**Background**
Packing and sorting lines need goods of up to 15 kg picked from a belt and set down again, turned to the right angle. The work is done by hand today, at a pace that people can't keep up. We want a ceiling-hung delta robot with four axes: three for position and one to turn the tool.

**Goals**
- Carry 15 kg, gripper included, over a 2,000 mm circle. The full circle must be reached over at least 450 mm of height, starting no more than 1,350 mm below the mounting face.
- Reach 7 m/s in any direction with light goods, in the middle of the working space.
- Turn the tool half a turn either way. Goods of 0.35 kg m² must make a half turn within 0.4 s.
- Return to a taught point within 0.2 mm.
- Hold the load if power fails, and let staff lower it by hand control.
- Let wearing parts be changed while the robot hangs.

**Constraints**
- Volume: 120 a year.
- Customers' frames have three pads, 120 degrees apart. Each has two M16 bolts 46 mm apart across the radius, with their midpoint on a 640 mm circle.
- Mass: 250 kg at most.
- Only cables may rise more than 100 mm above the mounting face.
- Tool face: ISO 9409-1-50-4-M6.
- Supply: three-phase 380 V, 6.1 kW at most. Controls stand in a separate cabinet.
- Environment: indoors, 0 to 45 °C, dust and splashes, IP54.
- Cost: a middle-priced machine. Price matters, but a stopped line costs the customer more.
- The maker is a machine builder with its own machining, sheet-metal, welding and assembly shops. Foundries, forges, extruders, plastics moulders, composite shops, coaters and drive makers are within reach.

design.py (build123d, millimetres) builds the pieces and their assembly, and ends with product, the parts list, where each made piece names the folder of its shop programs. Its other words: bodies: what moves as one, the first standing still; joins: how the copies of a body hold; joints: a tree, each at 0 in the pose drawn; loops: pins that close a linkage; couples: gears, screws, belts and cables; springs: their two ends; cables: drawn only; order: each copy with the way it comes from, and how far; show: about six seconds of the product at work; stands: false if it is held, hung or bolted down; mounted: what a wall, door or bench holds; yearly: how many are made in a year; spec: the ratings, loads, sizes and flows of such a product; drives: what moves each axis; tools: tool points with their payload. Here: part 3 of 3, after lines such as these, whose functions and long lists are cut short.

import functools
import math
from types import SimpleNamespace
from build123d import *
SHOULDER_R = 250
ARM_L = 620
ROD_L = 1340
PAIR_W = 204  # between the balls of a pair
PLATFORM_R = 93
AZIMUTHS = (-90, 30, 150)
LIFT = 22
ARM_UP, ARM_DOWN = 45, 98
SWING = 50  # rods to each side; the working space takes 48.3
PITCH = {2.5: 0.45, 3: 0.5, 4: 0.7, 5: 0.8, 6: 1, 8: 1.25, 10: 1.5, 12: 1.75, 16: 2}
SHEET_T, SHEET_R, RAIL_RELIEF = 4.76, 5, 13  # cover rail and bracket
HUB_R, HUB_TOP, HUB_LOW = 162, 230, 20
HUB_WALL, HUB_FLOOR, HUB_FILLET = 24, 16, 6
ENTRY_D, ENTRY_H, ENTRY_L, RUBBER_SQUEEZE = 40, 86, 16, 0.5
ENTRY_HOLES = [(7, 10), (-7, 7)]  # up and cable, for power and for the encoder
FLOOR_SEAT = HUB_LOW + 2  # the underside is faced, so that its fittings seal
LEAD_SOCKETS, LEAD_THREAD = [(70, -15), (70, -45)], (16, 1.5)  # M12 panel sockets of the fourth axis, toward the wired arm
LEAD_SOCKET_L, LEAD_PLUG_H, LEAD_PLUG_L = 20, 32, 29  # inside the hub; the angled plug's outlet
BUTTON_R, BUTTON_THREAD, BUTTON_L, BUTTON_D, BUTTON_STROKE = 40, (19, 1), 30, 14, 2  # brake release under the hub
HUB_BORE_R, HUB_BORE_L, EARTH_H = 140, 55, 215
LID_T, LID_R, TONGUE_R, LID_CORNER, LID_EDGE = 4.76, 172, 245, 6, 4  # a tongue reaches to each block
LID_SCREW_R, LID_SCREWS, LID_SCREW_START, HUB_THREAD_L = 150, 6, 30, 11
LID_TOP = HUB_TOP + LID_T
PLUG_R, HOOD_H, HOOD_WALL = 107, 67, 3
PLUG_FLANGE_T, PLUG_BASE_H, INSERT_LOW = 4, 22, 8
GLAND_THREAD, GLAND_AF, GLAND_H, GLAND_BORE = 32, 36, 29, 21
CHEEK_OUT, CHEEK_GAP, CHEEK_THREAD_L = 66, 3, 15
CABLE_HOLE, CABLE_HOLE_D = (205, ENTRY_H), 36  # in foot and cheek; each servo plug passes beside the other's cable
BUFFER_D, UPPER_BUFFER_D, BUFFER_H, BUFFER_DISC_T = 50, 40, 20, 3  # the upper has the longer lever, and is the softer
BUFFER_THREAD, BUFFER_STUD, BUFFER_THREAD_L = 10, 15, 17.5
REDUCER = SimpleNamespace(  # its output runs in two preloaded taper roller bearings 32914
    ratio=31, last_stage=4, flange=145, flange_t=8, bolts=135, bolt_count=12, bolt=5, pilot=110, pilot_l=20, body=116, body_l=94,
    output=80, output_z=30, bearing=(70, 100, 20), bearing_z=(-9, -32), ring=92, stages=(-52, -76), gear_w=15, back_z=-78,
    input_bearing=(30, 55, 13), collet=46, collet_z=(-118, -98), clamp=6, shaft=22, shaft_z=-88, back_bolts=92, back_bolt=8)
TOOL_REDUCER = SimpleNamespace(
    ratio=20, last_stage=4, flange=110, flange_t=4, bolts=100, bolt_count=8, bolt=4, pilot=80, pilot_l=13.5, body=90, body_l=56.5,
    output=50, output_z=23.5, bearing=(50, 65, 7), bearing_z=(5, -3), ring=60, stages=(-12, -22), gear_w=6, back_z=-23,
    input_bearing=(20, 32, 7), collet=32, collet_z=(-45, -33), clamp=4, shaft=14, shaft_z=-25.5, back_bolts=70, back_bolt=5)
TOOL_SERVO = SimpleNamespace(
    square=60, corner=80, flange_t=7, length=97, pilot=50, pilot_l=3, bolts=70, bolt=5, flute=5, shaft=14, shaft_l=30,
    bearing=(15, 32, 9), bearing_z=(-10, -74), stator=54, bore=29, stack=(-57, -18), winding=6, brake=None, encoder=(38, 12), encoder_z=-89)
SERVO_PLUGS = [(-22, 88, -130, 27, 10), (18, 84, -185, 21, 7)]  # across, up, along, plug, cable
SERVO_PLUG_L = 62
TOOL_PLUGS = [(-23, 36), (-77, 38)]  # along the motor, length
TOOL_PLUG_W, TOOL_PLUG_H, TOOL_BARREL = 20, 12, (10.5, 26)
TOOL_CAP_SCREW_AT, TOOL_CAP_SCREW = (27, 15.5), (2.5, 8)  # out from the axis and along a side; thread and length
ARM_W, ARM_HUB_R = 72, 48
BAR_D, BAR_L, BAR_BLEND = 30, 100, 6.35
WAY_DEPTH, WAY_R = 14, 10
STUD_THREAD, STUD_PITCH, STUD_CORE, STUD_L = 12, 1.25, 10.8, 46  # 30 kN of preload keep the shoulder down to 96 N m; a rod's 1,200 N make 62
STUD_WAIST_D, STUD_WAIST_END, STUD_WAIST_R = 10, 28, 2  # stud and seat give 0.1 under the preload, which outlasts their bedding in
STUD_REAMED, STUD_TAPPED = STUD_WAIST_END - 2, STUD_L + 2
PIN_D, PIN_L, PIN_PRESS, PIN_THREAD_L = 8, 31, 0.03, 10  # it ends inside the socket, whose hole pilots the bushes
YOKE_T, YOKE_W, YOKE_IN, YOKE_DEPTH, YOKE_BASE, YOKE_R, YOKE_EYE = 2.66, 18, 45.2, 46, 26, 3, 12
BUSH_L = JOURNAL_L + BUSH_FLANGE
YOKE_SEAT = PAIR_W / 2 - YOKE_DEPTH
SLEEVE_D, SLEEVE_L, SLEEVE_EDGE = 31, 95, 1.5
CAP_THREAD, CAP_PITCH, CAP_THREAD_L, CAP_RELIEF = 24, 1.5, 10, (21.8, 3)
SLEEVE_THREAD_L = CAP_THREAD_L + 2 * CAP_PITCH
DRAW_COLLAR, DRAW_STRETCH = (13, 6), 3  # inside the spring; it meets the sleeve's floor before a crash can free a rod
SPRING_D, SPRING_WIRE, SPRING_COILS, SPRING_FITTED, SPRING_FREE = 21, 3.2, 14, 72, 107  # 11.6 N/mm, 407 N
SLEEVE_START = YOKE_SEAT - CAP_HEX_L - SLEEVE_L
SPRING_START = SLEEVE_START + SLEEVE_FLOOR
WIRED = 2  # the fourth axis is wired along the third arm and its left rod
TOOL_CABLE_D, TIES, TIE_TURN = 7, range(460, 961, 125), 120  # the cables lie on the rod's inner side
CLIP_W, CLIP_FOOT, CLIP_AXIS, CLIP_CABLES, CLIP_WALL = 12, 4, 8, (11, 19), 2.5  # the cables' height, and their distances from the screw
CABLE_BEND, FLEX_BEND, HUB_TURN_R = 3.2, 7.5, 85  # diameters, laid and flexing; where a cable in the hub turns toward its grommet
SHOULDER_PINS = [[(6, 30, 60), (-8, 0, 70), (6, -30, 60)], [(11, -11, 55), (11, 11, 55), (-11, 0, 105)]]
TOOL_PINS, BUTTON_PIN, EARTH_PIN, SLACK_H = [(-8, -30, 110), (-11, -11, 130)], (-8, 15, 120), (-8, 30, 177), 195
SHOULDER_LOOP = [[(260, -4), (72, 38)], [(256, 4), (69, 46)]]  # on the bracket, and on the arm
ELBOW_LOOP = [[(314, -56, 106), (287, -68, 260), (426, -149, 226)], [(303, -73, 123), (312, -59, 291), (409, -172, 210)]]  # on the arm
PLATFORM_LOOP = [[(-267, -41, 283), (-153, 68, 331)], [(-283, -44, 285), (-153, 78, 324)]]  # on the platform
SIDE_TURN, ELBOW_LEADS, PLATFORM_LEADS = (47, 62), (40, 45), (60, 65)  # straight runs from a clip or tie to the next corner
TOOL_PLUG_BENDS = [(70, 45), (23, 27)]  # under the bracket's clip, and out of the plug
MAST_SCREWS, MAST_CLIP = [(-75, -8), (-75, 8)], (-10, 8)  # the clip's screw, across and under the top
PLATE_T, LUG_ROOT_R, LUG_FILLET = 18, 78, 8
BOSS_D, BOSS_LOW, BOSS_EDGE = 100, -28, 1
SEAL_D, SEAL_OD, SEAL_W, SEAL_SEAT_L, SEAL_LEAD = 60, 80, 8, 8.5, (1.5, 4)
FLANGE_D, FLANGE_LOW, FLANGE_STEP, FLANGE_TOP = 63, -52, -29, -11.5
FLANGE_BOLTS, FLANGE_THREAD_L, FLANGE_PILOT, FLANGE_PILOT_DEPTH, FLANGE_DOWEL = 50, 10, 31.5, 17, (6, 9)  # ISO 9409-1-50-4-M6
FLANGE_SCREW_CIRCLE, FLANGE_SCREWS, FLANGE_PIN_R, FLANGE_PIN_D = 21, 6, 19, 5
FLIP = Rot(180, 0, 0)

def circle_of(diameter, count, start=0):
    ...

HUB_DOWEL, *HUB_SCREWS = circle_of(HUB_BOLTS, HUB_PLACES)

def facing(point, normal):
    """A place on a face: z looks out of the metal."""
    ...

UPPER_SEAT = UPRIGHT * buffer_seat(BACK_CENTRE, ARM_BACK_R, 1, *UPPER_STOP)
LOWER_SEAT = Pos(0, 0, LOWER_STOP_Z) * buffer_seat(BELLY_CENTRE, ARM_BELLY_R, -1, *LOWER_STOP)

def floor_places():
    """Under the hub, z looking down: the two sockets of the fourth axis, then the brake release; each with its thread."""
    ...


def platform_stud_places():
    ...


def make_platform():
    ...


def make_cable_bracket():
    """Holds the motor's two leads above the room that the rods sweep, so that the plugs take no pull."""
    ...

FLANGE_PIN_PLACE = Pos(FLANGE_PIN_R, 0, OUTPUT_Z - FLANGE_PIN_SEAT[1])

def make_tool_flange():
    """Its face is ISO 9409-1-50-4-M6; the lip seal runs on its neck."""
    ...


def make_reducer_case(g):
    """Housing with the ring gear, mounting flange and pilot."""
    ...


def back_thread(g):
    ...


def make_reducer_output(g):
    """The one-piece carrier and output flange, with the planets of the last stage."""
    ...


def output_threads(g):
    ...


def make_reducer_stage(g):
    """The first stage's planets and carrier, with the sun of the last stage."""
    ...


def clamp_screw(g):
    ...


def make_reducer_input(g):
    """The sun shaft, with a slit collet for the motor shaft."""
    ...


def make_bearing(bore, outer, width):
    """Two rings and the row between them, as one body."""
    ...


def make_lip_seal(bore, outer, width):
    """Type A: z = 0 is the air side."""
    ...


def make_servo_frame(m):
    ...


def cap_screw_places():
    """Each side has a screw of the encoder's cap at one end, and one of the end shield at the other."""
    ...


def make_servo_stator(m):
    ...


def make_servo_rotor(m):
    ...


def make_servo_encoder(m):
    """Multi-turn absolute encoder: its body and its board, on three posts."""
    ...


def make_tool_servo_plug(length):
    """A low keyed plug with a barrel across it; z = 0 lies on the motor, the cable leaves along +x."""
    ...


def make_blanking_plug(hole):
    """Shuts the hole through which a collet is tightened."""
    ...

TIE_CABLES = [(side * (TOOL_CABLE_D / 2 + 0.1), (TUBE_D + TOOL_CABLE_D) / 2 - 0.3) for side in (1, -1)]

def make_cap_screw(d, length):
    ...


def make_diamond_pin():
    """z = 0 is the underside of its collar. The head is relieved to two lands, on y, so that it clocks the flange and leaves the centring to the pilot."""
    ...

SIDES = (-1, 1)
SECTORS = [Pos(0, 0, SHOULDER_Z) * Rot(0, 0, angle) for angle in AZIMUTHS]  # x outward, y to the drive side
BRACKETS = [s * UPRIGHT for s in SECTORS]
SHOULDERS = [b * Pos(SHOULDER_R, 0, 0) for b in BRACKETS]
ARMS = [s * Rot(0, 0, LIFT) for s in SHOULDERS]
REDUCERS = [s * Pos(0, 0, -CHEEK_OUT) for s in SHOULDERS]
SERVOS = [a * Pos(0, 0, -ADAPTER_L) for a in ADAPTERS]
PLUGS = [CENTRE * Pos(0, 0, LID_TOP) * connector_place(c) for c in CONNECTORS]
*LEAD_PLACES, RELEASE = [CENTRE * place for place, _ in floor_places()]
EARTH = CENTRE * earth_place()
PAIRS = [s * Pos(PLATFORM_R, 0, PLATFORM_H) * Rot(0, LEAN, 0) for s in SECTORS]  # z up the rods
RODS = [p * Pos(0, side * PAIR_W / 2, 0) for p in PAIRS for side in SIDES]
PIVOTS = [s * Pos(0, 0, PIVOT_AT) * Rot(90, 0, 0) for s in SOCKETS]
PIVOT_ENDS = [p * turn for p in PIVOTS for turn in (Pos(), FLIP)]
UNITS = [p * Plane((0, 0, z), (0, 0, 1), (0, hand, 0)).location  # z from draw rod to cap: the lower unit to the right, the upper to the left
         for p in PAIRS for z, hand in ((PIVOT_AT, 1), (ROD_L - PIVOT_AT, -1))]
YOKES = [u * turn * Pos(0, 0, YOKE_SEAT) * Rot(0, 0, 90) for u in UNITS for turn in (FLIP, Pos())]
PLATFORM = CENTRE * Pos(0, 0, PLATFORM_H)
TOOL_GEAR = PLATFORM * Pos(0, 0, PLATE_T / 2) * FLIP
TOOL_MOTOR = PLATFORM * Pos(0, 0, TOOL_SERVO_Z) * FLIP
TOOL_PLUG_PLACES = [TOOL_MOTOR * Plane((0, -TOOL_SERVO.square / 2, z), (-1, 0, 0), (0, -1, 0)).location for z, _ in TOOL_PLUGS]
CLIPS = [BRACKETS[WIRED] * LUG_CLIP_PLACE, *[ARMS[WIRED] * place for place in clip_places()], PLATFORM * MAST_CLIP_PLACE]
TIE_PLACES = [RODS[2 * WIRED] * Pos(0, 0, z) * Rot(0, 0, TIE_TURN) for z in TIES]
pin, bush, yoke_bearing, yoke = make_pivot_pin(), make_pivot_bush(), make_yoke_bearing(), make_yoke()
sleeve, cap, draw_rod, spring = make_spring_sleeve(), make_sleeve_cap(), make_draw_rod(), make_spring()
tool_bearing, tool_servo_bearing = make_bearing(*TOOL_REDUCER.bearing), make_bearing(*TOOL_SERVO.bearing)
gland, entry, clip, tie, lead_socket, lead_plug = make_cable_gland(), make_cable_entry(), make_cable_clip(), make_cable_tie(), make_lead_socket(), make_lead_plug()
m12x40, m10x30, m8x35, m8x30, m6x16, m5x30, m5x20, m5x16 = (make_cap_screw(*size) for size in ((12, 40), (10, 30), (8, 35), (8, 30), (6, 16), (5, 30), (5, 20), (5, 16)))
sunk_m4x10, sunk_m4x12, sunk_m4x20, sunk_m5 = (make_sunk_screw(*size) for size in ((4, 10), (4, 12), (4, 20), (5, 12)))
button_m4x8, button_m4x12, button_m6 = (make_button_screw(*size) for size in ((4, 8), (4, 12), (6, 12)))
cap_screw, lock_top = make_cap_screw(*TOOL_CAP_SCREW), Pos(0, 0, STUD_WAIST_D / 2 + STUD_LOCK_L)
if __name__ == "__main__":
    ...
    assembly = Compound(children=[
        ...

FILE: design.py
        *[p * pin for p in PIVOTS],  # Pivot pin
        *[p * Pos(0, 0, YOKE_IN / 2) * yoke_bearing for p in PIVOT_ENDS],  # Yoke bearing
        *[p * Pos(0, 0, PIN_L / 2) * bush for p in PIVOT_ENDS],  # Pivot bush
        *[p * Pos(0, 0, PIN_L / 2 + BUSH_L) * sunk_m4x20 for p in PIVOT_ENDS],  # Pivot screw
        *[at * tie for at in TIE_PLACES],  # Cable tie
        *[y * yoke for y in YOKES],  # Yoke
        *[y * Pos(0, 0, YOKE_T) * button_m6 for y in YOKES],  # Yoke screw
        *[u * Pos(0, 0, SLEEVE_START) * sleeve for u in UNITS],  # Spring sleeve
        *[u * Pos(0, 0, SLEEVE_START + SLEEVE_L) * cap for u in UNITS],  # Sleeve cap
        *[u * Pos(0, 0, -YOKE_SEAT) * draw_rod for u in UNITS],  # Draw rod
        *[u * Pos(0, 0, SPRING_START) * spring for u in UNITS],  # Spring
        PLATFORM * make_platform(),  # Platform-1
        PLATFORM * make_cable_bracket(),  # Cable bracket-1
        *[PLATFORM * Pos(*at, PLATE_T / 2 + SHEET_T) * button_m4x12 for at in MAST_SCREWS],  # Cable bracket screw
        PLATFORM * Pos(0, 0, BOSS_LOW) * make_lip_seal(SEAL_D, SEAL_OD, SEAL_W),  # Flange seal-1
        PLATFORM * make_tool_flange(),  # Tool flange-1
        PLATFORM * FLANGE_PIN_PLACE * make_diamond_pin(),  # Flange dowel-1
        *[PLATFORM * Pos(*at, FLANGE_LOW + FLANGE_PILOT_DEPTH) * FLIP * m5x30 for at in output_threads(TOOL_REDUCER)[2]],  # Flange screw
        TOOL_GEAR * make_reducer_case(TOOL_REDUCER),  # Tool reducer case-1
        TOOL_GEAR * make_reducer_output(TOOL_REDUCER),  # Tool reducer output-1
        TOOL_GEAR * make_reducer_stage(TOOL_REDUCER),  # Tool reducer first stage-1
        TOOL_GEAR * make_reducer_input(TOOL_REDUCER),  # Tool reducer input-1
        *[TOOL_GEAR * Pos(0, 0, z) * tool_bearing for z in TOOL_REDUCER.bearing_z],  # Tool reducer output bearing
        TOOL_GEAR * Pos(0, 0, TOOL_REDUCER.back_z) * FLIP * make_bearing(*TOOL_REDUCER.input_bearing),  # Tool reducer input bearing-1
        TOOL_GEAR * clamp_screw(TOOL_REDUCER) * make_cap_screw(4, 12),  # Tool collet screw-1
        *[TOOL_GEAR * Pos(*at, -TOOL_REDUCER.flange_t) * FLIP * sunk_m4x12 for at in circle_of(TOOL_REDUCER.bolts, TOOL_REDUCER.bolt_count, 180 / TOOL_REDUCER.bolt_count)],  # Tool reducer screw
        TOOL_GEAR * clamp_screw(TOOL_REDUCER) * Pos(0, 0, TOOL_REDUCER.body / 2 - TOOL_REDUCER.clamp) * make_blanking_plug(2 * TOOL_REDUCER.clamp),  # Tool reducer plug-1
        TOOL_MOTOR * make_servo_frame(TOOL_SERVO),  # Tool servo frame-1
        TOOL_MOTOR * make_servo_stator(TOOL_SERVO),  # Tool servo stator-1
        TOOL_MOTOR * make_servo_rotor(TOOL_SERVO),  # Tool servo rotor-1
        *[TOOL_MOTOR * Pos(0, 0, z) * tool_servo_bearing for z in TOOL_SERVO.bearing_z],  # Tool servo bearing
        TOOL_MOTOR * make_servo_encoder(TOOL_SERVO),  # Tool servo encoder-1
        *[TOOL_MOTOR * at * cap_screw for at in cap_screw_places()],  # Tool servo cap screw
        TOOL_PLUG_PLACES[0] * make_tool_servo_plug(TOOL_PLUGS[0][1]),  # Tool servo power plug-1
        TOOL_PLUG_PLACES[1] * make_tool_servo_plug(TOOL_PLUGS[1][1]),  # Tool servo encoder plug-1
        *[TOOL_MOTOR * Pos(*at, -TOOL_SERVO.flange_t) * FLIP * m5x16 for at in circle_of(TOOL_SERVO.bolts, 4, 45)],  # Tool servo screw
    ])


# ================================================================ product
def spot(place, *point):
    return [round(v, 3) for v in (place * Pos(*point)).position]


def way(place, *direction):
    return [round(v, 6) for v in (Rot(*place.orientation) * Pos(*direction)).position]


def named(piece, k=0, count=1):
    """The k-th set of so many copies of a piece."""
    return [f"{piece}-{k * count + n + 1}" for n in range(count)]


def thread(male, d, start, end, pitch=None):
    return {"male": male, "d": d, "pitch": pitch or PITCH[d], "from": list(start), "to": list(end)}


def tapped_list(d, spots, z0, z1):
    return [thread(False, d, (*at, z0), (*at, z1)) for at in spots]


def stud_threads(places):
    return [thread(False, STUD_THREAD, spot(p, 0, 0, -STUD_REAMED), spot(p, 0, 0, -STUD_TAPPED), STUD_PITCH) for p in places]


def made(material, finish, **more):
    return {"material": material, "finish": finish, **more}


def bought(name, material, finish, grams, **more):
    return {"bought": name, "material": material, "finish": finish, "grams": grams, **more}


def shoulder_angles(x, y, depth):
    angles = {}
    for k, azimuth in enumerate(AZIMUTHS):
        out, across, _ = Vector(x, y).rotate(Axis.Z, -azimuth)
        out, down = out + PLATFORM_R - SHOULDER_R, depth + FLANGE_LOW
        span = math.hypot(out, down)
        knee = math.acos((ARM_L**2 + span**2 + across**2 - ROD_L**2) / (2 * ARM_L * span))
        angles[f"shoulder {k + 1}"] = round(math.degrees(math.atan2(down, out) - knee) + LIFT, 1)
    return angles


WHITE, GREY, BLACK, ORANGE, CARBON = "#ececee paint", "#c4c5c7 paint", "#26272a paint", "#f47b0c plastic", "#37383a plastic"
MOTOR_BLACK, ANODISED, BRIGHT, PALE_BRASS = "#1d1d1f paint", "#222326 anodised", "stainless steel", "#e9cba4 brass"
GEARBOX = "planetary reducer, size 110, flange output, two stages, ratio 31, 330 N m rated, 600 accelerating, 1200 N m tilting, IP65"
TOOL_GEARBOX = "planetary reducer, 90 mm body, flange output, two stages, ratio 20, 50 N m rated, 90 accelerating, 1050 N axial, IP65"
MOTOR = "AC servo motor 130 mm, shaft 22 x 58, 400 V 1.8 kW, 11.5 N m at 1500 rpm, 4500 rpm at most, with 24 V brake of 16 N m, absolute encoder and plugs"
TOOL_MOTOR_NAME = "AC servo motor 60 mm, shaft 14 x 30, 400 V 400 W, 1.27 N m, with absolute encoder and plugs"
POWER_CONNECTOR = "heavy-duty connector size 16B, coded, 32 crimp contacts and earth, bulkhead housing and latched top-entry hood, 500 V 20 A, IP65"
SIGNAL_CONNECTOR = "heavy-duty connector, square, 24 signal contacts, bulkhead housing and latched top-entry EMC hood, 50 V, IP65"
POWER_LEAD = "M12 connector, S-coded, 3 poles and earth, 630 V 12 A, screened, panel socket M16 x 1.5 and angled plug, IP67"
ENCODER_LEAD = "M12 connector, A-coded, 8 poles, 30 V, screened, panel socket M16 x 1.5 and angled plug, IP67"
RELEASE_BUTTON = "push-button switch 19 mm, stainless, momentary with return spring, 24 V 5 A, IP67"

# Arms and platform are of 7075, because a stud's shoulder presses on them with 200 MPa, and at its edge with 335.
# The liners are of a bearing grade of acetal, filled with PTFE
MADE = {
    "Base hub": made("cast iron", GREY, threads=[thread(False, d, spot(at, 0, 0, 0), spot(at, 0, 0, FLOOR_SEAT - HUB_LOW - HUB_FLOOR), pitch) for at, (d, pitch) in floor_places()]),
    "Top lid": made("aluminium 5052-H32", WHITE),
    "Lid gasket": made("rubber EPDM", "black rubber"),
    "Drive bracket": made("ductile iron", WHITE),
    "Mounting block": made("ductile iron", BLACK),
    "Motor adapter": made("aluminium 6061-T6", "aluminium"),
    "Cover": made("PA6", WHITE),
    "Right panel": made("ABS", ORANGE),
    "Left panel": made("ABS", ORANGE),
    "Cover rail": made("mild steel S235", "zinc steel"),
    "Cover bracket": made("mild steel S235", "zinc steel"),
    "Upper arm": made("aluminium 7075-T6", ANODISED, threads=stud_threads([facing((ARM_L, 0, side * BAR_L / 2), (0, 0, side)) for side in SIDES])),
    "Ball stud": made("stainless steel 420", "chrome", threads=[thread(True, STUD_THREAD, (0, 0, -STUD_WAIST_END), (0, 0, -STUD_L), STUD_PITCH)]),
    "Socket": made("aluminium 6061-T6", ANODISED),
    "Liner": made("acetal (POM)", "#303030 plastic"),
    "Pivot pin": made("stainless steel 303", BRIGHT),
    "Pivot bush": made("brass C360", PALE_BRASS),
    "Yoke bearing": made("acetal (POM)", "#e9cba4 plastic"),
    "Yoke": made("stainless steel 304", "#8c8d8e stainless steel"),
    "Spring sleeve": made("aluminium 6061-T6", ANODISED, threads=[thread(False, CAP_THREAD, (0, 0, SLEEVE_L), (0, 0, SLEEVE_L - SLEEVE_THREAD_L), CAP_PITCH)]),
    "Sleeve cap": made("stainless steel 303", BRIGHT, threads=[thread(True, CAP_THREAD, (0, 0, -CAP_RELIEF[1]), (0, 0, -CAP_THREAD_L), CAP_PITCH)]),
    "Draw rod": made("stainless steel 303", BRIGHT),
    "Spring": made("stainless steel 304", BRIGHT),
    "Platform": made("aluminium 7075-T6", "#d6d7d9 anodised", threads=stud_threads(platform_stud_places())),
    "Tool flange": made("stainless steel 303", BRIGHT),
    "Cable bracket": made("aluminium 5052-H32", ANODISED),
}
STANDARD = {
    "Bracket screw": "ISO4762 M12x40", "Block screw": "ISO4762 M10x30", "Arm screw": "ISO4762 M8x35", "Adapter screw": "ISO4762 M8x35",
    "Servo screw": "ISO4762 M8x30", "Reducer screw": "ISO4762 M5x20", "Collet screw": "ISO4762 M6x16", "Flange screw": "ISO4762 M5x30",
    "Tool servo screw": "ISO4762 M5x16", "Tool collet screw": "ISO4762 M4x12", "Lid screw": "ISO10642 M5x12", "Cover screw": "ISO10642 M4x10",
    "Pivot screw": "ISO10642 M4x20", "Tool reducer screw": "ISO10642 M4x12", "Rail screw": "ISO7380 M6x12", "Yoke screw": "ISO7380 M6x12",
    "Earth screw": "ISO7380 M5x10", "Connector screw": "ISO7380 M4x8", "Clip screw": "ISO7380 M4x12", "Stud set screw": "ISO4026 M3x4",
    "Cable bracket screw": "ISO7380 M4x12", "Tool servo cap screw": "ISO4762 M2.5x8",
    "Bracket dowel": "ISO2338 8x20", "Block dowel": "ISO2338 8x20", "Arm dowel": "ISO2338 8x20",
}
# Every thread on arms, rods, spring units and platform, the studs and sleeve caps too, is set with medium threadlocker; it is no join here
OUTSIDE_SCREWS = ("Pivot screw", "Yoke screw", "Cover screw", "Lid screw", "Connector screw", "Stud set screw", "Tool servo cap screw")  # A2 stainless; the other cap screws are 12.9


def reducer_pieces(prefix, name, g, grams):
    bolt, depth, spots = output_threads(g)
    screw = clamp_screw(g)
    threads = [tapped_list(g.back_bolt, circle_of(g.back_bolts, 4, 45), -g.body_l, back_thread(g) - g.body_l), tapped_list(bolt, spots, g.output_z, g.output_z - depth),
               None, [thread(False, g.clamp, spot(screw, 0, 0, -g.clamp - 0.75), spot(screw, 0, 0, -3 * g.clamp))], None, None]
    parts = ("case", "output", "first stage", "input", "output bearing", "input bearing")
    return {f"{prefix} {part}": bought(name, "steel", MOTOR_BLACK if part == "case" else "steel", mass, **({"threads": t} if t else {})) for part, mass, t in zip(parts, grams, threads)}


def servo_pieces(prefix, name, grams, threads=None):
    parts = (("frame", "aluminium", MOTOR_BLACK), ("stator", "steel", "copper"), ("rotor", "steel", "steel"), ("bearing", "steel", "steel"),
             ("encoder", "FR4", "#1f6b3a plastic"), ("power plug", "PA6", "black plastic"), ("encoder plug", "PA6", "black plastic"))
    return {f"{prefix} {part}": bought(name, material, finish, g, **({"threads": threads} if threads and part == "frame" else {})) for (part, material, finish), g in zip(parts, grams)}


def connector_pieces(prefix, name, grams):
    return {f"{prefix} socket": bought(name, "aluminium", "#8a8b88 paint", grams[0]),
            f"{prefix} hood": bought(name, "aluminium", "#8a8b88 paint", grams[1], threads=[thread(False, GLAND_THREAD, (0, 0, HOOD_H), (0, 0, HOOD_H - 9), 1.5)])}


def lead_pieces(prefix, name):
    d, pitch = LEAD_THREAD
    return {f"{prefix} socket": bought(name, "brass", "chrome", 25, threads=[thread(True, d, (0, 0, 0), (0, 0, -10), pitch)]), f"{prefix} plug": bought(name, "PA6", "black plastic", 25)}


def buffer_piece(d, rate, grams):
    return bought(f"polyurethane stop buffer {d} x {BUFFER_H}, 85 Shore A, {rate} kN/mm, stud M{BUFFER_THREAD} x {BUFFER_STUD}", "TPU", "black rubber", grams,
                  threads=[thread(True, BUFFER_THREAD, (0, 0, 0), (0, 0, -BUFFER_STUD))])


BOUGHT = {
    **reducer_pieces("Reducer", GEARBOX, REDUCER, (5000, 2600, 900, 350, 490, 120)),
    "Reducer seal": bought(GEARBOX, "rubber", "black rubber", 50),
    **reducer_pieces("Tool reducer", TOOL_GEARBOX, TOOL_REDUCER, (1550, 470, 110, 80, 50, 20)),
    **servo_pieces("Servo", MOTOR, (3300, 5400, 2900, 130, 60, 130, 70)),
    "Servo brake": bought(MOTOR, "steel", "zinc steel", 1600),
    **servo_pieces("Tool servo", TOOL_MOTOR_NAME, (350, 560, 280, 30, 25, 10, 10),
                   [thread(False, TOOL_CAP_SCREW[0], spot(at, 0, 0, 0), spot(at, 0, 0, -TOOL_CAP_SCREW[1] - 2)) for at in cap_screw_places()]),
    "Tube": bought("carbon fibre tube 28 x 24, twill, cut to 1163", "carbon fibre", CARBON, 300),
    "Flange dowel": bought("diamond locating pin, hardened steel, shank 5 p6 x 10, collar 7 x 2, relieved head 5 g6 x 5", "steel", "steel", 2.7),
    "Flange seal": bought("rotary shaft seal 60 x 80 x 8, type A, nbr", "rubber", "black rubber", 39),
    # The lower buffer takes 42 J in 5.1 of stroke, with 16 kN, at 103.2 degrees; the upper 18 J in 4.8, with 7.7 kN, at 46.5.
    # Neither then puts more than 1,000 N m through the reducer, which such reducers bear in an emergency, or tilts it with more than 1,100.
    "Stop buffer": buffer_piece(BUFFER_D, 3.2, 90),
    "Upper stop buffer": buffer_piece(UPPER_BUFFER_D, 1.6, 62),
    **connector_pieces("Power", POWER_CONNECTOR, (260, 190)),
    **connector_pieces("Signal", SIGNAL_CONNECTOR, (190, 140)),
    **lead_pieces("Power lead", POWER_LEAD),
    **lead_pieces("Encoder lead", ENCODER_LEAD),
    "Brake release case": bought(RELEASE_BUTTON, "stainless steel", BRIGHT, 22, threads=[thread(True, BUTTON_THREAD[0], (0, 0, 0), (0, 0, -18), BUTTON_THREAD[1])]),
    "Brake release button": bought(RELEASE_BUTTON, "stainless steel", BRIGHT, 4),
    "Cable gland": bought("nickel-plated EMC gland, M32 x 1.5, for screened cable of 14 to 21 mm", "brass", "chrome", 130, threads=[thread(True, GLAND_THREAD, (0, 0, 0), (0, 0, -8), 1.5)]),
    "Cable entry": bought("slit EPDM grommet for a 40 hole, two cables", "rubber", "black rubber", 22),
    "Adapter plug": bought("NBR blanking plug for a 12 hole", "rubber", "black rubber", 1.5),
    "Tool reducer plug": bought("NBR blanking plug for an 8 hole", "rubber", "black rubber", 0.7),
    "Earth lug": bought("tubular cable lug, bare, 2.5 mm2, for an M5 stud", "copper", "tin", 1),
    "Earth washer": bought("toothed lock washer DIN 6797 A 5.3", "steel", "zinc steel", 0.2),
    "Cable clip": bought("ribbed nylon strain-relief clip for two 7 mm cables, closing to 6.6", "PA6", "black plastic", 3),
    "Cable tie": bought("cable tie 3.6 x 200, heat-stabilised PA66, drawn tight and trimmed", "PA6", CARBON, 1),
}

BODIES, JOINTS, LOOPS, COUPLES, JOINS, SPRINGS, DRIVES = {"base": ["Base hub-1"]}, [], [], [], [], [], []


def hinge(name, on, moves, place, **more):
    JOINTS.append({"name": name, "type": "hinge", "on": on, "moves": moves, "at": spot(place, 0, 0, 0), "axis": way(place, 0, 0, 1), **more})


def gearing(joint, on, place, g, reducer, servo, collet_screw, k):
    """The two turning parts inside a drive, which follow its joint."""
    stage, sun, rotor = f"{reducer} first stage-{k}", f"{reducer} input-{k}", f"{servo} rotor-{k}"
    BODIES[f"{joint} first stage"], BODIES[f"{joint} rotor"] = [stage], [sun, rotor, f"{collet_screw}-{k}"]
    for part in ("first stage", "rotor"):
        hinge(f"{joint} {part}", on, f"{joint} {part}", place * Pos(0, 0, -g.stages[1]))
    COUPLES.append({"follows": f"{joint} first stage", "drive": joint, "ratio": g.last_stage, "between": [stage, f"{reducer} output-{k}"], "unit": True})
    COUPLES.append({"follows": f"{joint} rotor", "drive": f"{joint} first stage", "ratio": g.ratio / g.last_stage, "between": [sun, stage], "unit": True})
    JOINS.append([sun, rotor, "clamp"])
    return [f"{servo} stator-{k}", rotor]


for k in range(3):
    joint = f"shoulder {k + 1}"
    BODIES[f"arm {k + 1}"] = [*named("Upper arm", k), *named("Reducer output", k), *named("Arm dowel", k), *named("Arm screw", k, len(HUB_SCREWS)), *named("Ball stud", k, 2), *named("Stud set screw", k, 2)]
    # The range is each arm's own. The controller also keeps the three within the working space, outside which links can meet
    hinge(joint, "base", f"arm {k + 1}", SHOULDERS[k] * FLIP, range=[LIFT - ARM_UP, LIFT + ARM_DOWN])
    motor = gearing(joint, "base", REDUCERS[k] * FLIP, REDUCER, "Reducer", "Servo", "Collet screw", k + 1)
    # 11.5 and 28.7 N m, ratio 31 and 95% would give 339 and 845 N m; the drive holds them to what the reducer bears.
    DRIVES.append({"joint": joint, "by": motor, "rated": 330, "peak": 600, "speed": 870, "brake": True})
    JOINS += [[f"Cable entry-{k + 1}", "Base hub-1", "press"], [f"Adapter plug-{k + 1}", f"Motor adapter-{k + 1}", "press"],
              [f"Right panel-{k + 1}", f"Cover-{k + 1}", "glue"], [f"Left panel-{k + 1}", f"Cover-{k + 1}", "glue"]]
WIRED_ARM, WIRED_ROD = f"arm {WIRED + 1}", f"rod {2 * WIRED + 1}"
BODIES[WIRED_ARM] += named("Cable clip", 0, len(CLIPS))[1:-1] + named("Clip screw", 0, len(CLIPS))[1:-1]
BODIES["brake release"] = ["Brake release button-1"]
JOINTS.append({"name": "brake release", "type": "slide", "on": "base", "moves": "brake release", "at": spot(RELEASE, 0, 0, 0), "axis": way(RELEASE, 0, 0, -1), "range": [0, BUTTON_STROKE],
               "holds_by": ["Brake release case-1", "Brake release button-1"]})

for j, rod in enumerate(RODS):
    body, along = f"rod {j + 1}", way(rod, 0, 1, 0)
    BODIES[body] = [*named("Tube", j), *(c for piece in ("Socket", "Liner", "Pivot pin") for c in named(piece, j, 2)), *(c for piece in ("Pivot bush", "Pivot screw") for c in named(piece, j, 4))]
    JOINTS.append({"name": f"elbow {j + 1}", "type": "ball", "on": f"arm {j // 2 + 1}", "moves": body, "at": spot(rod, 0, 0, ROD_L), "axis": along, "range": [-SWING, SWING]})
    if j == 0:
        JOINTS.append({"name": "platform ball", "type": "ball", "on": body, "moves": "platform", "at": spot(rod, 0, 0, 0), "axis": along, "range": [-SWING, SWING]})
    else:
        LOOPS.append({"between": [body, "platform"], "type": "ball", "at": spot(rod, 0, 0, 0)})
    for n in (2 * j + 1, 2 * j + 2):
        JOINS += [[f"Socket-{n}", f"Tube-{j + 1}", "glue"], [f"Liner-{n}", f"Socket-{n}", "press"], [f"Pivot pin-{n}", f"Socket-{n}", "press"]]
BODIES[WIRED_ROD] += named("Cable tie", 0, len(TIES))
JOINS += [[copy, f"Tube-{2 * WIRED + 1}", "tie"] for copy in named("Cable tie", 0, len(TIES))]


def eyes(yoke):
    """Which two pivot ends a yoke lies on, counted from 0."""
    centre = (YOKES[yoke] * Pos(0, 0, YOKE_DEPTH)).position
    return [n for n, end in enumerate(PIVOT_ENDS) if (end.position - centre).length < 1]


for u, unit in enumerate(UNITS):
    draw, barrel = f"draw rod {u + 1}", f"sleeve {u + 1}"
    near, far = u + 1, u + 2 - 2 * (u % 2)  # the rods at its two yokes
    BODIES[draw] = [f"Draw rod-{u + 1}", f"Yoke-{2 * u + 1}", f"Yoke screw-{2 * u + 1}"]
    BODIES[barrel] = [f"Spring sleeve-{u + 1}", f"Sleeve cap-{u + 1}", f"Spring-{u + 1}", f"Yoke-{2 * u + 2}", f"Yoke screw-{2 * u + 2}"]
    for body, y in ((draw, 2 * u), (barrel, 2 * u + 1)):
        BODIES[body] += [f"Yoke bearing-{n + 1}" for n in eyes(y)]
        JOINS += [[f"Yoke bearing-{n + 1}", f"Yoke-{y + 1}", "press"] for n in eyes(y)]
    hinge(f"yoke {u + 1}", f"rod {near}", draw, unit * Pos(0, 0, -PAIR_W / 2) * Rot(90, 0, 0), range=[-SWING, SWING])
    # Let go, the draw rod's head meets the cap; drawn out, its collar meets the sleeve's floor. A rod would come free at 4.8 in full swing, and a cup at 14 with no swing
    JOINTS.append({"name": f"spring unit {u + 1}", "type": "slide", "on": draw, "moves": barrel, "at": spot(unit, 0, 0, SLEEVE_START), "axis": way(unit, 0, 0, 1), "range": [-4, DRAW_STRETCH]})
    LOOPS += [{"between": [barrel, f"rod {far}"], "at": spot(unit, 0, side * (YOKE_IN + YOKE_T) / 2, PAIR_W / 2), "axis": way(unit, 0, 1, 0)} for side in SIDES]  # one for each eye
    SPRINGS.append({"copy": f"Spring-{u + 1}", "from": [barrel, spot(unit, 0, 0, SPRING_START)], "to": [draw, spot(unit, 0, 0, SPRING_START + SPRING_FITTED)]})

TOOL_REDUCER_PARTS = ["Tool reducer case-1", *named("Tool reducer output bearing", 0, 2), "Tool reducer input bearing-1"]
TOOL_SERVO_PARTS = ["Tool servo frame-1", "Tool servo stator-1", *named("Tool servo bearing", 0, 2), "Tool servo encoder-1", "Tool servo power plug-1", "Tool servo encoder plug-1"]
CAP_SCREWS, MAST_PARTS = named("Tool servo cap screw", 0, len(cap_screw_places())), [f"Cable clip-{len(CLIPS)}", f"Clip screw-{len(CLIPS)}"]
BODIES["platform"] = ["Platform-1", "Flange seal-1", "Tool reducer plug-1", *named("Ball stud", 1, 6), *named("Stud set screw", 1, 6), *TOOL_REDUCER_PARTS, *TOOL_SERVO_PARTS,
                      *named("Tool reducer screw", 0, TOOL_REDUCER.bolt_count), *named("Tool servo screw", 0, 4), *CAP_SCREWS, "Cable bracket-1", *named("Cable bracket screw", 0, 2), *MAST_PARTS]
BODIES["flange"] = ["Tool flange-1", "Tool reducer output-1", "Flange dowel-1", *named("Flange screw", 0, FLANGE_SCREWS)]
hinge("tool", "platform", "flange", PLATFORM, range=[-180, 180])
motor = gearing("tool", "platform", TOOL_GEAR * FLIP, TOOL_REDUCER, "Tool reducer", "Tool servo", "Tool collet screw", 1)
DRIVES.append({"joint": "tool", "by": motor, "rated": 24, "peak": 72, "speed": 1800, "brake": False})  # 1.27 and 3.8 N m, ratio 20, 95%
JOINS += [["Flange seal-1", "Platform-1", "press"], ["Tool reducer plug-1", "Tool reducer case-1", "press"], ["Flange dowel-1", "Tool flange-1", "press"]]


def put(copies, direction=None, travel=0):
    return {"put": copies, **({"from": direction, "travel": travel} if direction else {})}


ABOVE, BELOW = [0, 0, 1], [0, 0, -1]
# The collet screws and the tool motor's cap screws come in their units, and the cables go in before grommets, lid and covers
ORDER = [put(["Base hub-1"]), put(["Power lead socket-1", "Encoder lead socket-1"], BELOW, 25), put(["Brake release case-1", "Brake release button-1"], BELOW, 35)]
for k, s in enumerate(SECTORS):
    out = way(s, 1, 0, 0)
    ORDER += [put(named("Bracket dowel", k, 2), out, 40), put(named("Drive bracket", k), out, 40), put(named("Bracket screw", k, 5), out, 190),
              put(named("Block dowel", k, 2), out, 30), put(named("Mounting block", k), out, 100), put(named("Block screw", k, 4), out, 140),
              put(named("Upper stop buffer", k), way(s * UPPER_SEAT, 0, 0, 1), 30), put(named("Stop buffer", k), way(BRACKETS[k] * LOWER_SEAT, 0, 0, 1), 30)]
for k, s in enumerate(SECTORS):
    right, left = way(s, 0, 1, 0), way(s, 0, -1, 0)
    gearbox = [c for part in ("case", "output", "first stage", "input", "input bearing", "seal") for c in named(f"Reducer {part}", k)] + named("Reducer output bearing", k, 2)
    ORDER += [put(gearbox, right, 60), put(named("Reducer screw", k, REDUCER.bolt_count), right, 100), put(named("Arm dowel", k), left, 30),
              {"group": f"arm {k + 1}", "steps": [put(named("Upper arm", k)), put([f"Ball stud-{2 * k + 1}"], left, STUD_L + 2), put([f"Ball stud-{2 * k + 2}"], right, STUD_L + 2),
                                                  put(named("Stud set screw", k, 2), way(ARMS[k], 0, 1, 0), 20)]},
              put([f"@arm {k + 1}"], left, 100), put(named("Arm screw", k, len(HUB_SCREWS)), left, 100)]
for k, s in enumerate(SECTORS):
    right, left = way(s, 0, 1, 0), way(s, 0, -1, 0)
    servo = [c for part in ("frame", "stator", "rotor", "brake", "encoder", "power plug", "encoder plug") for c in named(f"Servo {part}", k)] + named("Servo bearing", k, 2)
    ORDER += [put(named("Motor adapter", k), right, 50), put(named("Adapter screw", k, 4), right, 70), put(servo, right, 70), put(named("Servo screw", k, 4), right, 240),
              put(named("Collet screw", k), ABOVE, 90), put(named("Adapter plug", k), ABOVE, 12), put(named("Cover rail", k), right, 20), put(named("Rail screw", 2 * k + 1, 2), right, 20),
              put(named("Cover bracket", k), left, 20), put(named("Rail screw", 2 * k, 2), left, 20)]
ORDER += [put(named("Cable entry", k), way(s, -1, 0, 0), 40) for k, s in enumerate(SECTORS)]
ORDER += [put(["Earth lug-1"], way(EARTH, 0, 0, 1), 10), put(["Earth washer-1"], way(EARTH, 0, 0, 1), 10), put(["Earth screw-1"], way(EARTH, 0, 0, 1), 15), put(["Lid gasket-1"], ABOVE, 50),
          {"group": "lid", "steps": [put(["Top lid-1"]), put(["Power socket-1", "Signal socket-1"], ABOVE, 30), put(named("Connector screw", 0, 8), ABOVE, 40)]},
          put(["@lid"], ABOVE, 60), put(named("Lid screw", 0, LID_SCREWS), ABOVE, 30), put(["Power hood-1", "Signal hood-1"], ABOVE, 30), put(named("Cable gland", 0, 2), ABOVE, 20),
          put(["Power lead plug-1", "Encoder lead plug-1"], BELOW, 15)]


def clip_steps(n):
    return [put(named("Cable clip", n), way(CLIPS[n], 0, 0, 1), 10), put(named("Clip screw", n), way(CLIPS[n], 0, 0, 1), 15)]


ORDER += [step for n in range(len(CLIPS) - 1) for step in clip_steps(n)]
# The diamond pin is pressed in while the flange lies on the anvil, its lands across the radius; the reducer's bearings take none of that force.
ORDER.append({"group": "tool flange", "steps": [put(["Tool flange-1"]), put(["Flange dowel-1"], ABOVE, 20)]})

ORDER += [{"group": "platform", "steps": [
    put(["Platform-1"]), *[put([f"Ball stud-{7 + n}"], way(PLATFORM * p, 0, 0, 1), STUD_L + 2) for n, p in enumerate(platform_stud_places())], put(named("Stud set screw", 1, 6), BELOW, 10),
    put(["Flange seal-1"], BELOW, 20), put(TOOL_REDUCER_PARTS + ["Tool reducer output-1", "Tool reducer first stage-1", "Tool reducer input-1"], ABOVE, 40),
    put(named("Tool reducer screw", 0, TOOL_REDUCER.bolt_count), ABOVE, 70), put(TOOL_SERVO_PARTS + ["Tool servo rotor-1"], ABOVE, 40), put(named("Tool servo screw", 0, 4), ABOVE, 110), put(CAP_SCREWS, ABOVE, 30),
    put(["Tool collet screw-1"], way(TOOL_GEAR, 0, 1, 0), 60), put(["Tool reducer plug-1"], way(TOOL_GEAR, 0, 1, 0), 12),
    put(["@tool flange"], BELOW, 30), put(named("Flange screw", 0, FLANGE_SCREWS), BELOW, 50),
    put(["Cable bracket-1"], way(PLATFORM, -1, 0, 0), 30), put(named("Cable bracket screw", 0, 2), ABOVE, 15), *clip_steps(len(CLIPS) - 1)]}]
for j, rod in enumerate(RODS):
    inward, normal = way(rod, 0, -SIDES[j % 2], 0), way(rod, 1, 0, 0)
    ORDER.append({"group": f"rod {j + 1}", "steps": [put(named("Tube", j)), put([f"Socket-{2 * j + 1}"], way(rod, 0, 0, -1), 45), put([f"Socket-{2 * j + 2}"], way(rod, 0, 0, 1), 45),
                                                     put(named("Liner", j, 2), inward, 20), put(named("Pivot pin", j, 2), normal, 40)]})
for u, unit in enumerate(UNITS):
    mouth, floor = way(unit, 0, 0, 1), way(unit, 0, 0, -1)
    ORDER.append({"group": f"spring unit {u + 1}", "steps": [
        put(named("Spring sleeve", u)), put(named("Spring", u), mouth, 95), put(named("Draw rod", u), mouth, 110), put(named("Sleeve cap", u), mouth, 15),
        put([f"Yoke-{2 * u + 1}"], floor, 10), put([f"Yoke screw-{2 * u + 1}"], floor, 60), put([f"Yoke-{2 * u + 2}"], mouth, 10), put([f"Yoke screw-{2 * u + 2}"], mouth, 60),
        *[put(named("Yoke bearing", n), way(PIVOT_ENDS[n], 0, 0, -1), 5) for n in eyes(2 * u) + eyes(2 * u + 1)]]})
# The platform stands on a fixture until all rods are on, and a spreader draws each spring unit out by 4 for its bushes
for k, pair in enumerate(PAIRS):
    right, left = way(pair, 0, 1, 0), way(pair, 0, -1, 0)
    ORDER.append(put([f"@rod {2 * k + 1}"], left, 15))
    if k == 0:
        ORDER.append(put(["@platform"], right, 15))
    ORDER += [put([f"@spring unit {2 * k + 1}"], right, 30), put([f"@spring unit {2 * k + 2}"], right, 30), put([f"@rod {2 * k + 2}"], right, 15)]
    for n in range(8 * k, 8 * k + 8):
        ORDER += [put(named("Pivot bush", n), way(PIVOT_ENDS[n], 0, 0, 1), 12), put(named("Pivot screw", n), way(PIVOT_ENDS[n], 0, 0, 1), 22)]
ORDER.append({"put": named("Cable tie", 0, len(TIES)), "in_place": "tied"})
for k, s in enumerate(SECTORS):
    ORDER += [{"group": f"cover {k + 1}", "steps": [put(named("Cover", k)), put(named("Right panel", k), way(s, 1, 0, 0), 10), put(named("Left panel", k), way(SECTORS[(k + 1) % 3], 1, 0, 0), 10)]},
              put([f"@cover {k + 1}"], way(s, 0, 1, 0), 420), put(named("Cover screw", k, 3), ABOVE, 20)]


def cable(d, corners, finish="black rubber"):
    """A cable over (body, point, bend) corners, each rounded to so many diameters."""
    points = [Vector(*point) for _, point, _ in corners]
    legs = [(b - a).normalized() for a, b in zip(points, points[1:])]
    through = [(corners[0][0], points[0], legs[0])]
    for (body, _, bend), point, before, after in zip(corners[1:], points[1:], legs, legs[1:]):
        reach = bend * d * math.tan(math.radians(before.get_angle(after)) / 2)
        through += [(body, point - before * reach, before), (body, point + after * reach, after)] if reach > 0.5 else [(body, point, after)]
    through.append((corners[-1][0], points[-1], legs[-1]))
    return {"d": d, "finish": finish, "through": [[body, [round(v, 2) for v in point], [round(v, 4) for v in leg]] for body, point, leg in through]}


def on(body, place, *points, bend=CABLE_BEND):
    return [(body, spot(place, *point), bend) for point in points]


def from_connector(plug, pin):
    x, y, bend = pin
    return on("base", PLUGS[plug], (x, y, -LID_T - INSERT_LOW), (x, y, bend - LID_TOP))


def shoulder_cable(k, n):
    """Power with brake (0) or encoder (1): down into the hub, through grommet, foot and cheek, then over the reducer to the servo's plug."""
    up, d = ENTRY_HOLES[n]
    x, y, z = SERVO_PLUGS[n][:3]
    way_out = on("base", SECTORS[k], *[(r, across, ENTRY_H + up) for r, across in ((HUB_TURN_R, 0), (CABLE_HOLE[0], 0), (CABLE_HOLE[0], CHEEK_OUT + 20))])
    return cable(d, from_connector(n, SHOULDER_PINS[n][k]) + way_out + on("base", SERVOS[k], (x, y, -20 - 40 * (1 - n)), (x, y, z + SERVO_PLUG_L - 15)))


def to_floor(d, plug, pin, place, length):
    """From a connector, over a loop of slack, to the back of a fitting in the hub's floor."""
    return cable(d, from_connector(plug, pin) + on("base", place, (0, 0, FLOOR_SEAT - SLACK_H), (0, 0, -length)))


def tool_lead(n):
    """Power (0) or encoder (1) of the fourth axis: a wear part with a plug at each end, gripped on both sides of each of its three flexing spans."""
    lug, first, second, side, mast = (clip * Pos(CLIP_CABLES[n], 0, CLIP_AXIS) for clip in CLIPS)
    on_bracket, on_arm = SHOULDER_LOOP[n]
    level = ARM_W / 2 - WAY_DEPTH + CLIP_AXIS
    corners = on("base", LEAD_PLACES[n], (LEAD_PLUG_L - 4, 0, LEAD_PLUG_H), (LEAD_PLUG_L + 12, 0, LEAD_PLUG_H)) + on("base", lug, (0, 22, 0), (0, -CLIP_W / 2, 0))
    corners += on("base", BRACKETS[WIRED], (*on_bracket, level), bend=FLEX_BEND) + on(WIRED_ARM, ARMS[WIRED], (*on_arm, level), bend=FLEX_BEND)
    corners += on(WIRED_ARM, first, (0, 15, 0)) + on(WIRED_ARM, second, (0, -18, 0), (5, -62, WAY_DEPTH)) + on(WIRED_ARM, side, (0, SIDE_TURN[n], 0))
    *on_arm, on_rod = ELBOW_LOOP[n]
    corners += on(WIRED_ARM, side, (0, -ELBOW_LEADS[0], 0), bend=FLEX_BEND) + on(WIRED_ARM, ARMS[WIRED], *on_arm, bend=FLEX_BEND) + on(WIRED_ROD, ARMS[WIRED], on_rod, bend=FLEX_BEND)
    x, y = TIE_CABLES[n]
    corners += on(WIRED_ROD, TIE_PLACES[-1], (x, y, ELBOW_LEADS[1]), bend=FLEX_BEND) + on(WIRED_ROD, TIE_PLACES[0], (x, y, -PLATFORM_LEADS[0]), bend=FLEX_BEND)
    on_rod, *on_platform = PLATFORM_LOOP[n]
    corners += on(WIRED_ROD, PLATFORM, on_rod, bend=FLEX_BEND) + on("platform", PLATFORM, *on_platform, bend=FLEX_BEND) + on("platform", mast, (0, -PLATFORM_LEADS[1], 0), bend=FLEX_BEND)
    drop, run = TOOL_PLUG_BENDS[n]
    outlet = TOOL_PLUG_PLACES[n] * Pos(TOOL_BARREL[1] / 2, -TOOL_PLUGS[n][1] / 6, TOOL_PLUG_H / 2)
    return cable(TOOL_CABLE_D, corners + on("platform", mast, (0, drop, 0)) + on("platform", outlet, (run, 0, 0), (-4, 0, 0)))


# Supply and signals. The controller, its four drives, the 24 V supply and the safety relay stand in a cabinet of their own.
# - 3 x 380 V mains, 16 A fuses, feeds the drives. The stop button and the guard doors open two channels of the safety relay, a stop of
#   category 1: the drives ramp down along the path, and 0.5 s later the relay's delayed contacts take their torque off and drop the brakes.
#   If the mains fail, the same ramp runs on what the motors give back, and on the 24 V supply's battery.
# - Dynamic braking: whenever the torque is off, a normally closed contactor shorts each shoulder's windings through three 8.2 ohm resistors,
#   which gives 100 N m for each rad/s of the arm, up to 300.
# - The controller plans each move for the payload that is set: no shoulder over 600 N m; no rod over 1,200 N, which with 15 kg slows moves
#   only outside a radius of about 600; no arm faster than dynamic braking, brake and buffer would stop it within its range if its drive tripped.
# - It also holds the total output of the four motors at 5.2 kW, so that the supply stays under 6.1.
# - Drives 1 to 3: 400 V, 6.6 A rated and 18 A peak each; power connector, 10 mm cable (4 x 1.5 and 2 x 0.75 mm2, screened), servo power plug.
# - 24 V, 5 A supply: three brakes of 0.9 A, switched by the drives' brake outputs, on the pair in the same cables.
#   A 24 V, 7 Ah battery backs it up; when the mains have failed and the arms have stopped, it feeds only the brake release.
# - Brake release: while the torque is off, the button under the hub feeds the three brakes from that supply or its battery for as long as it is held,
#   through a diode each in the cabinet; power connector, 5 mm cable (2 x 0.75 mm2). The dynamic braking stays on, so that the arms
#   sink with 15 kg at about 50 degrees a second, and each brings 2 J to its buffer.
# - Drive 4: 400 V, 1.6 A rated and 4.8 A peak; power connector, S-coded socket under the hub, then a 7 mm flex lead (4 x 0.5 mm2, screened)
#   along arm 3 and rod 5. The screen is earthed at both ends, so a chafed lead trips the drive and leaves the rod dead.
# - 5 V, 0.15 A from each drive's encoder input; signal connector, screened 7 mm cables of three twisted pairs, the fourth by the A-coded socket.
# - Protective earth: 2.5 mm2 from the power connector to the lug on the hub, and a core in each motor cable to that motor's frame,
#   which earths the platform too. The connectors' housings earth the lid.
# - The power connector has 20 of its 32 contacts in use (12 phases, 6 brake cores, 2 for the release), the signal connector all 24.
# - The gripper's hose and cable are the user's: arms 1 and 2, their brackets and the platform have the same way and spare threads for them.
CABLES = [*[shoulder_cable(k, n) for k in range(3) for n in range(2)], *[to_floor(TOOL_CABLE_D, n, TOOL_PINS[n], LEAD_PLACES[n], LEAD_SOCKET_L) for n in range(2)],
          tool_lead(0), tool_lead(1), to_floor(5, 0, BUTTON_PIN, RELEASE, BUTTON_L),
          cable(3.5, from_connector(0, EARTH_PIN) + on("base", EARTH, (EARTH_H - EARTH_PIN[2], 0, 2.5), (25.5, 0, 2.5)), "#9bb82a plastic")]

PATH = [(-600, -200, 1150, 0, 0.9), (-600, -200, 1420, 0, 0.6), (-600, -200, 1150, 0, 0.6), (600, 250, 1150, 180, 1.2), (600, 250, 1420, 180, 0.6), (600, 250, 1150, 180, 0.6), (0, 0, 1700, -90, 0.9)]

product = {
    "name": "Four-axis delta picking robot, 15 kg, 2000 mm",
    "yearly": 120,
    "pieces": {**{name: {"folder": name.lower().replace(" ", "_"), **piece} for name, piece in MADE.items()},
               **{name: {"bought": size, **({"finish": BRIGHT} if name in OUTSIDE_SCREWS else {})} for name, size in STANDARD.items()}, **BOUGHT},
    "bodies": BODIES,
    "joins": JOINS,
    "joints": JOINTS,
    "loops": LOOPS,
    "couples": COUPLES,
    "springs": SPRINGS,
    "drives": DRIVES,
    "tools": [{"on": "Tool flange-1", "at": spot(PLATFORM, 0, 0, FLANGE_LOW), "payload_kg": 15}],
    "cables": CABLES,
    "order": ORDER,
    "show": [*[{"move": {**shoulder_angles(x, y, depth), "tool": turn}, "seconds": seconds} for x, y, depth, turn, seconds in PATH],
             {"move": {"shoulder 1": 0, "shoulder 2": 0, "shoulder 3": 0, "tool": 0}, "seconds": 1}],
    "stands": False,
    "mounted": named("Mounting block", 0, 3),
    "spec": {"grams": 220000, "volts": 380, "watts": 6100, "ip": 54},
}
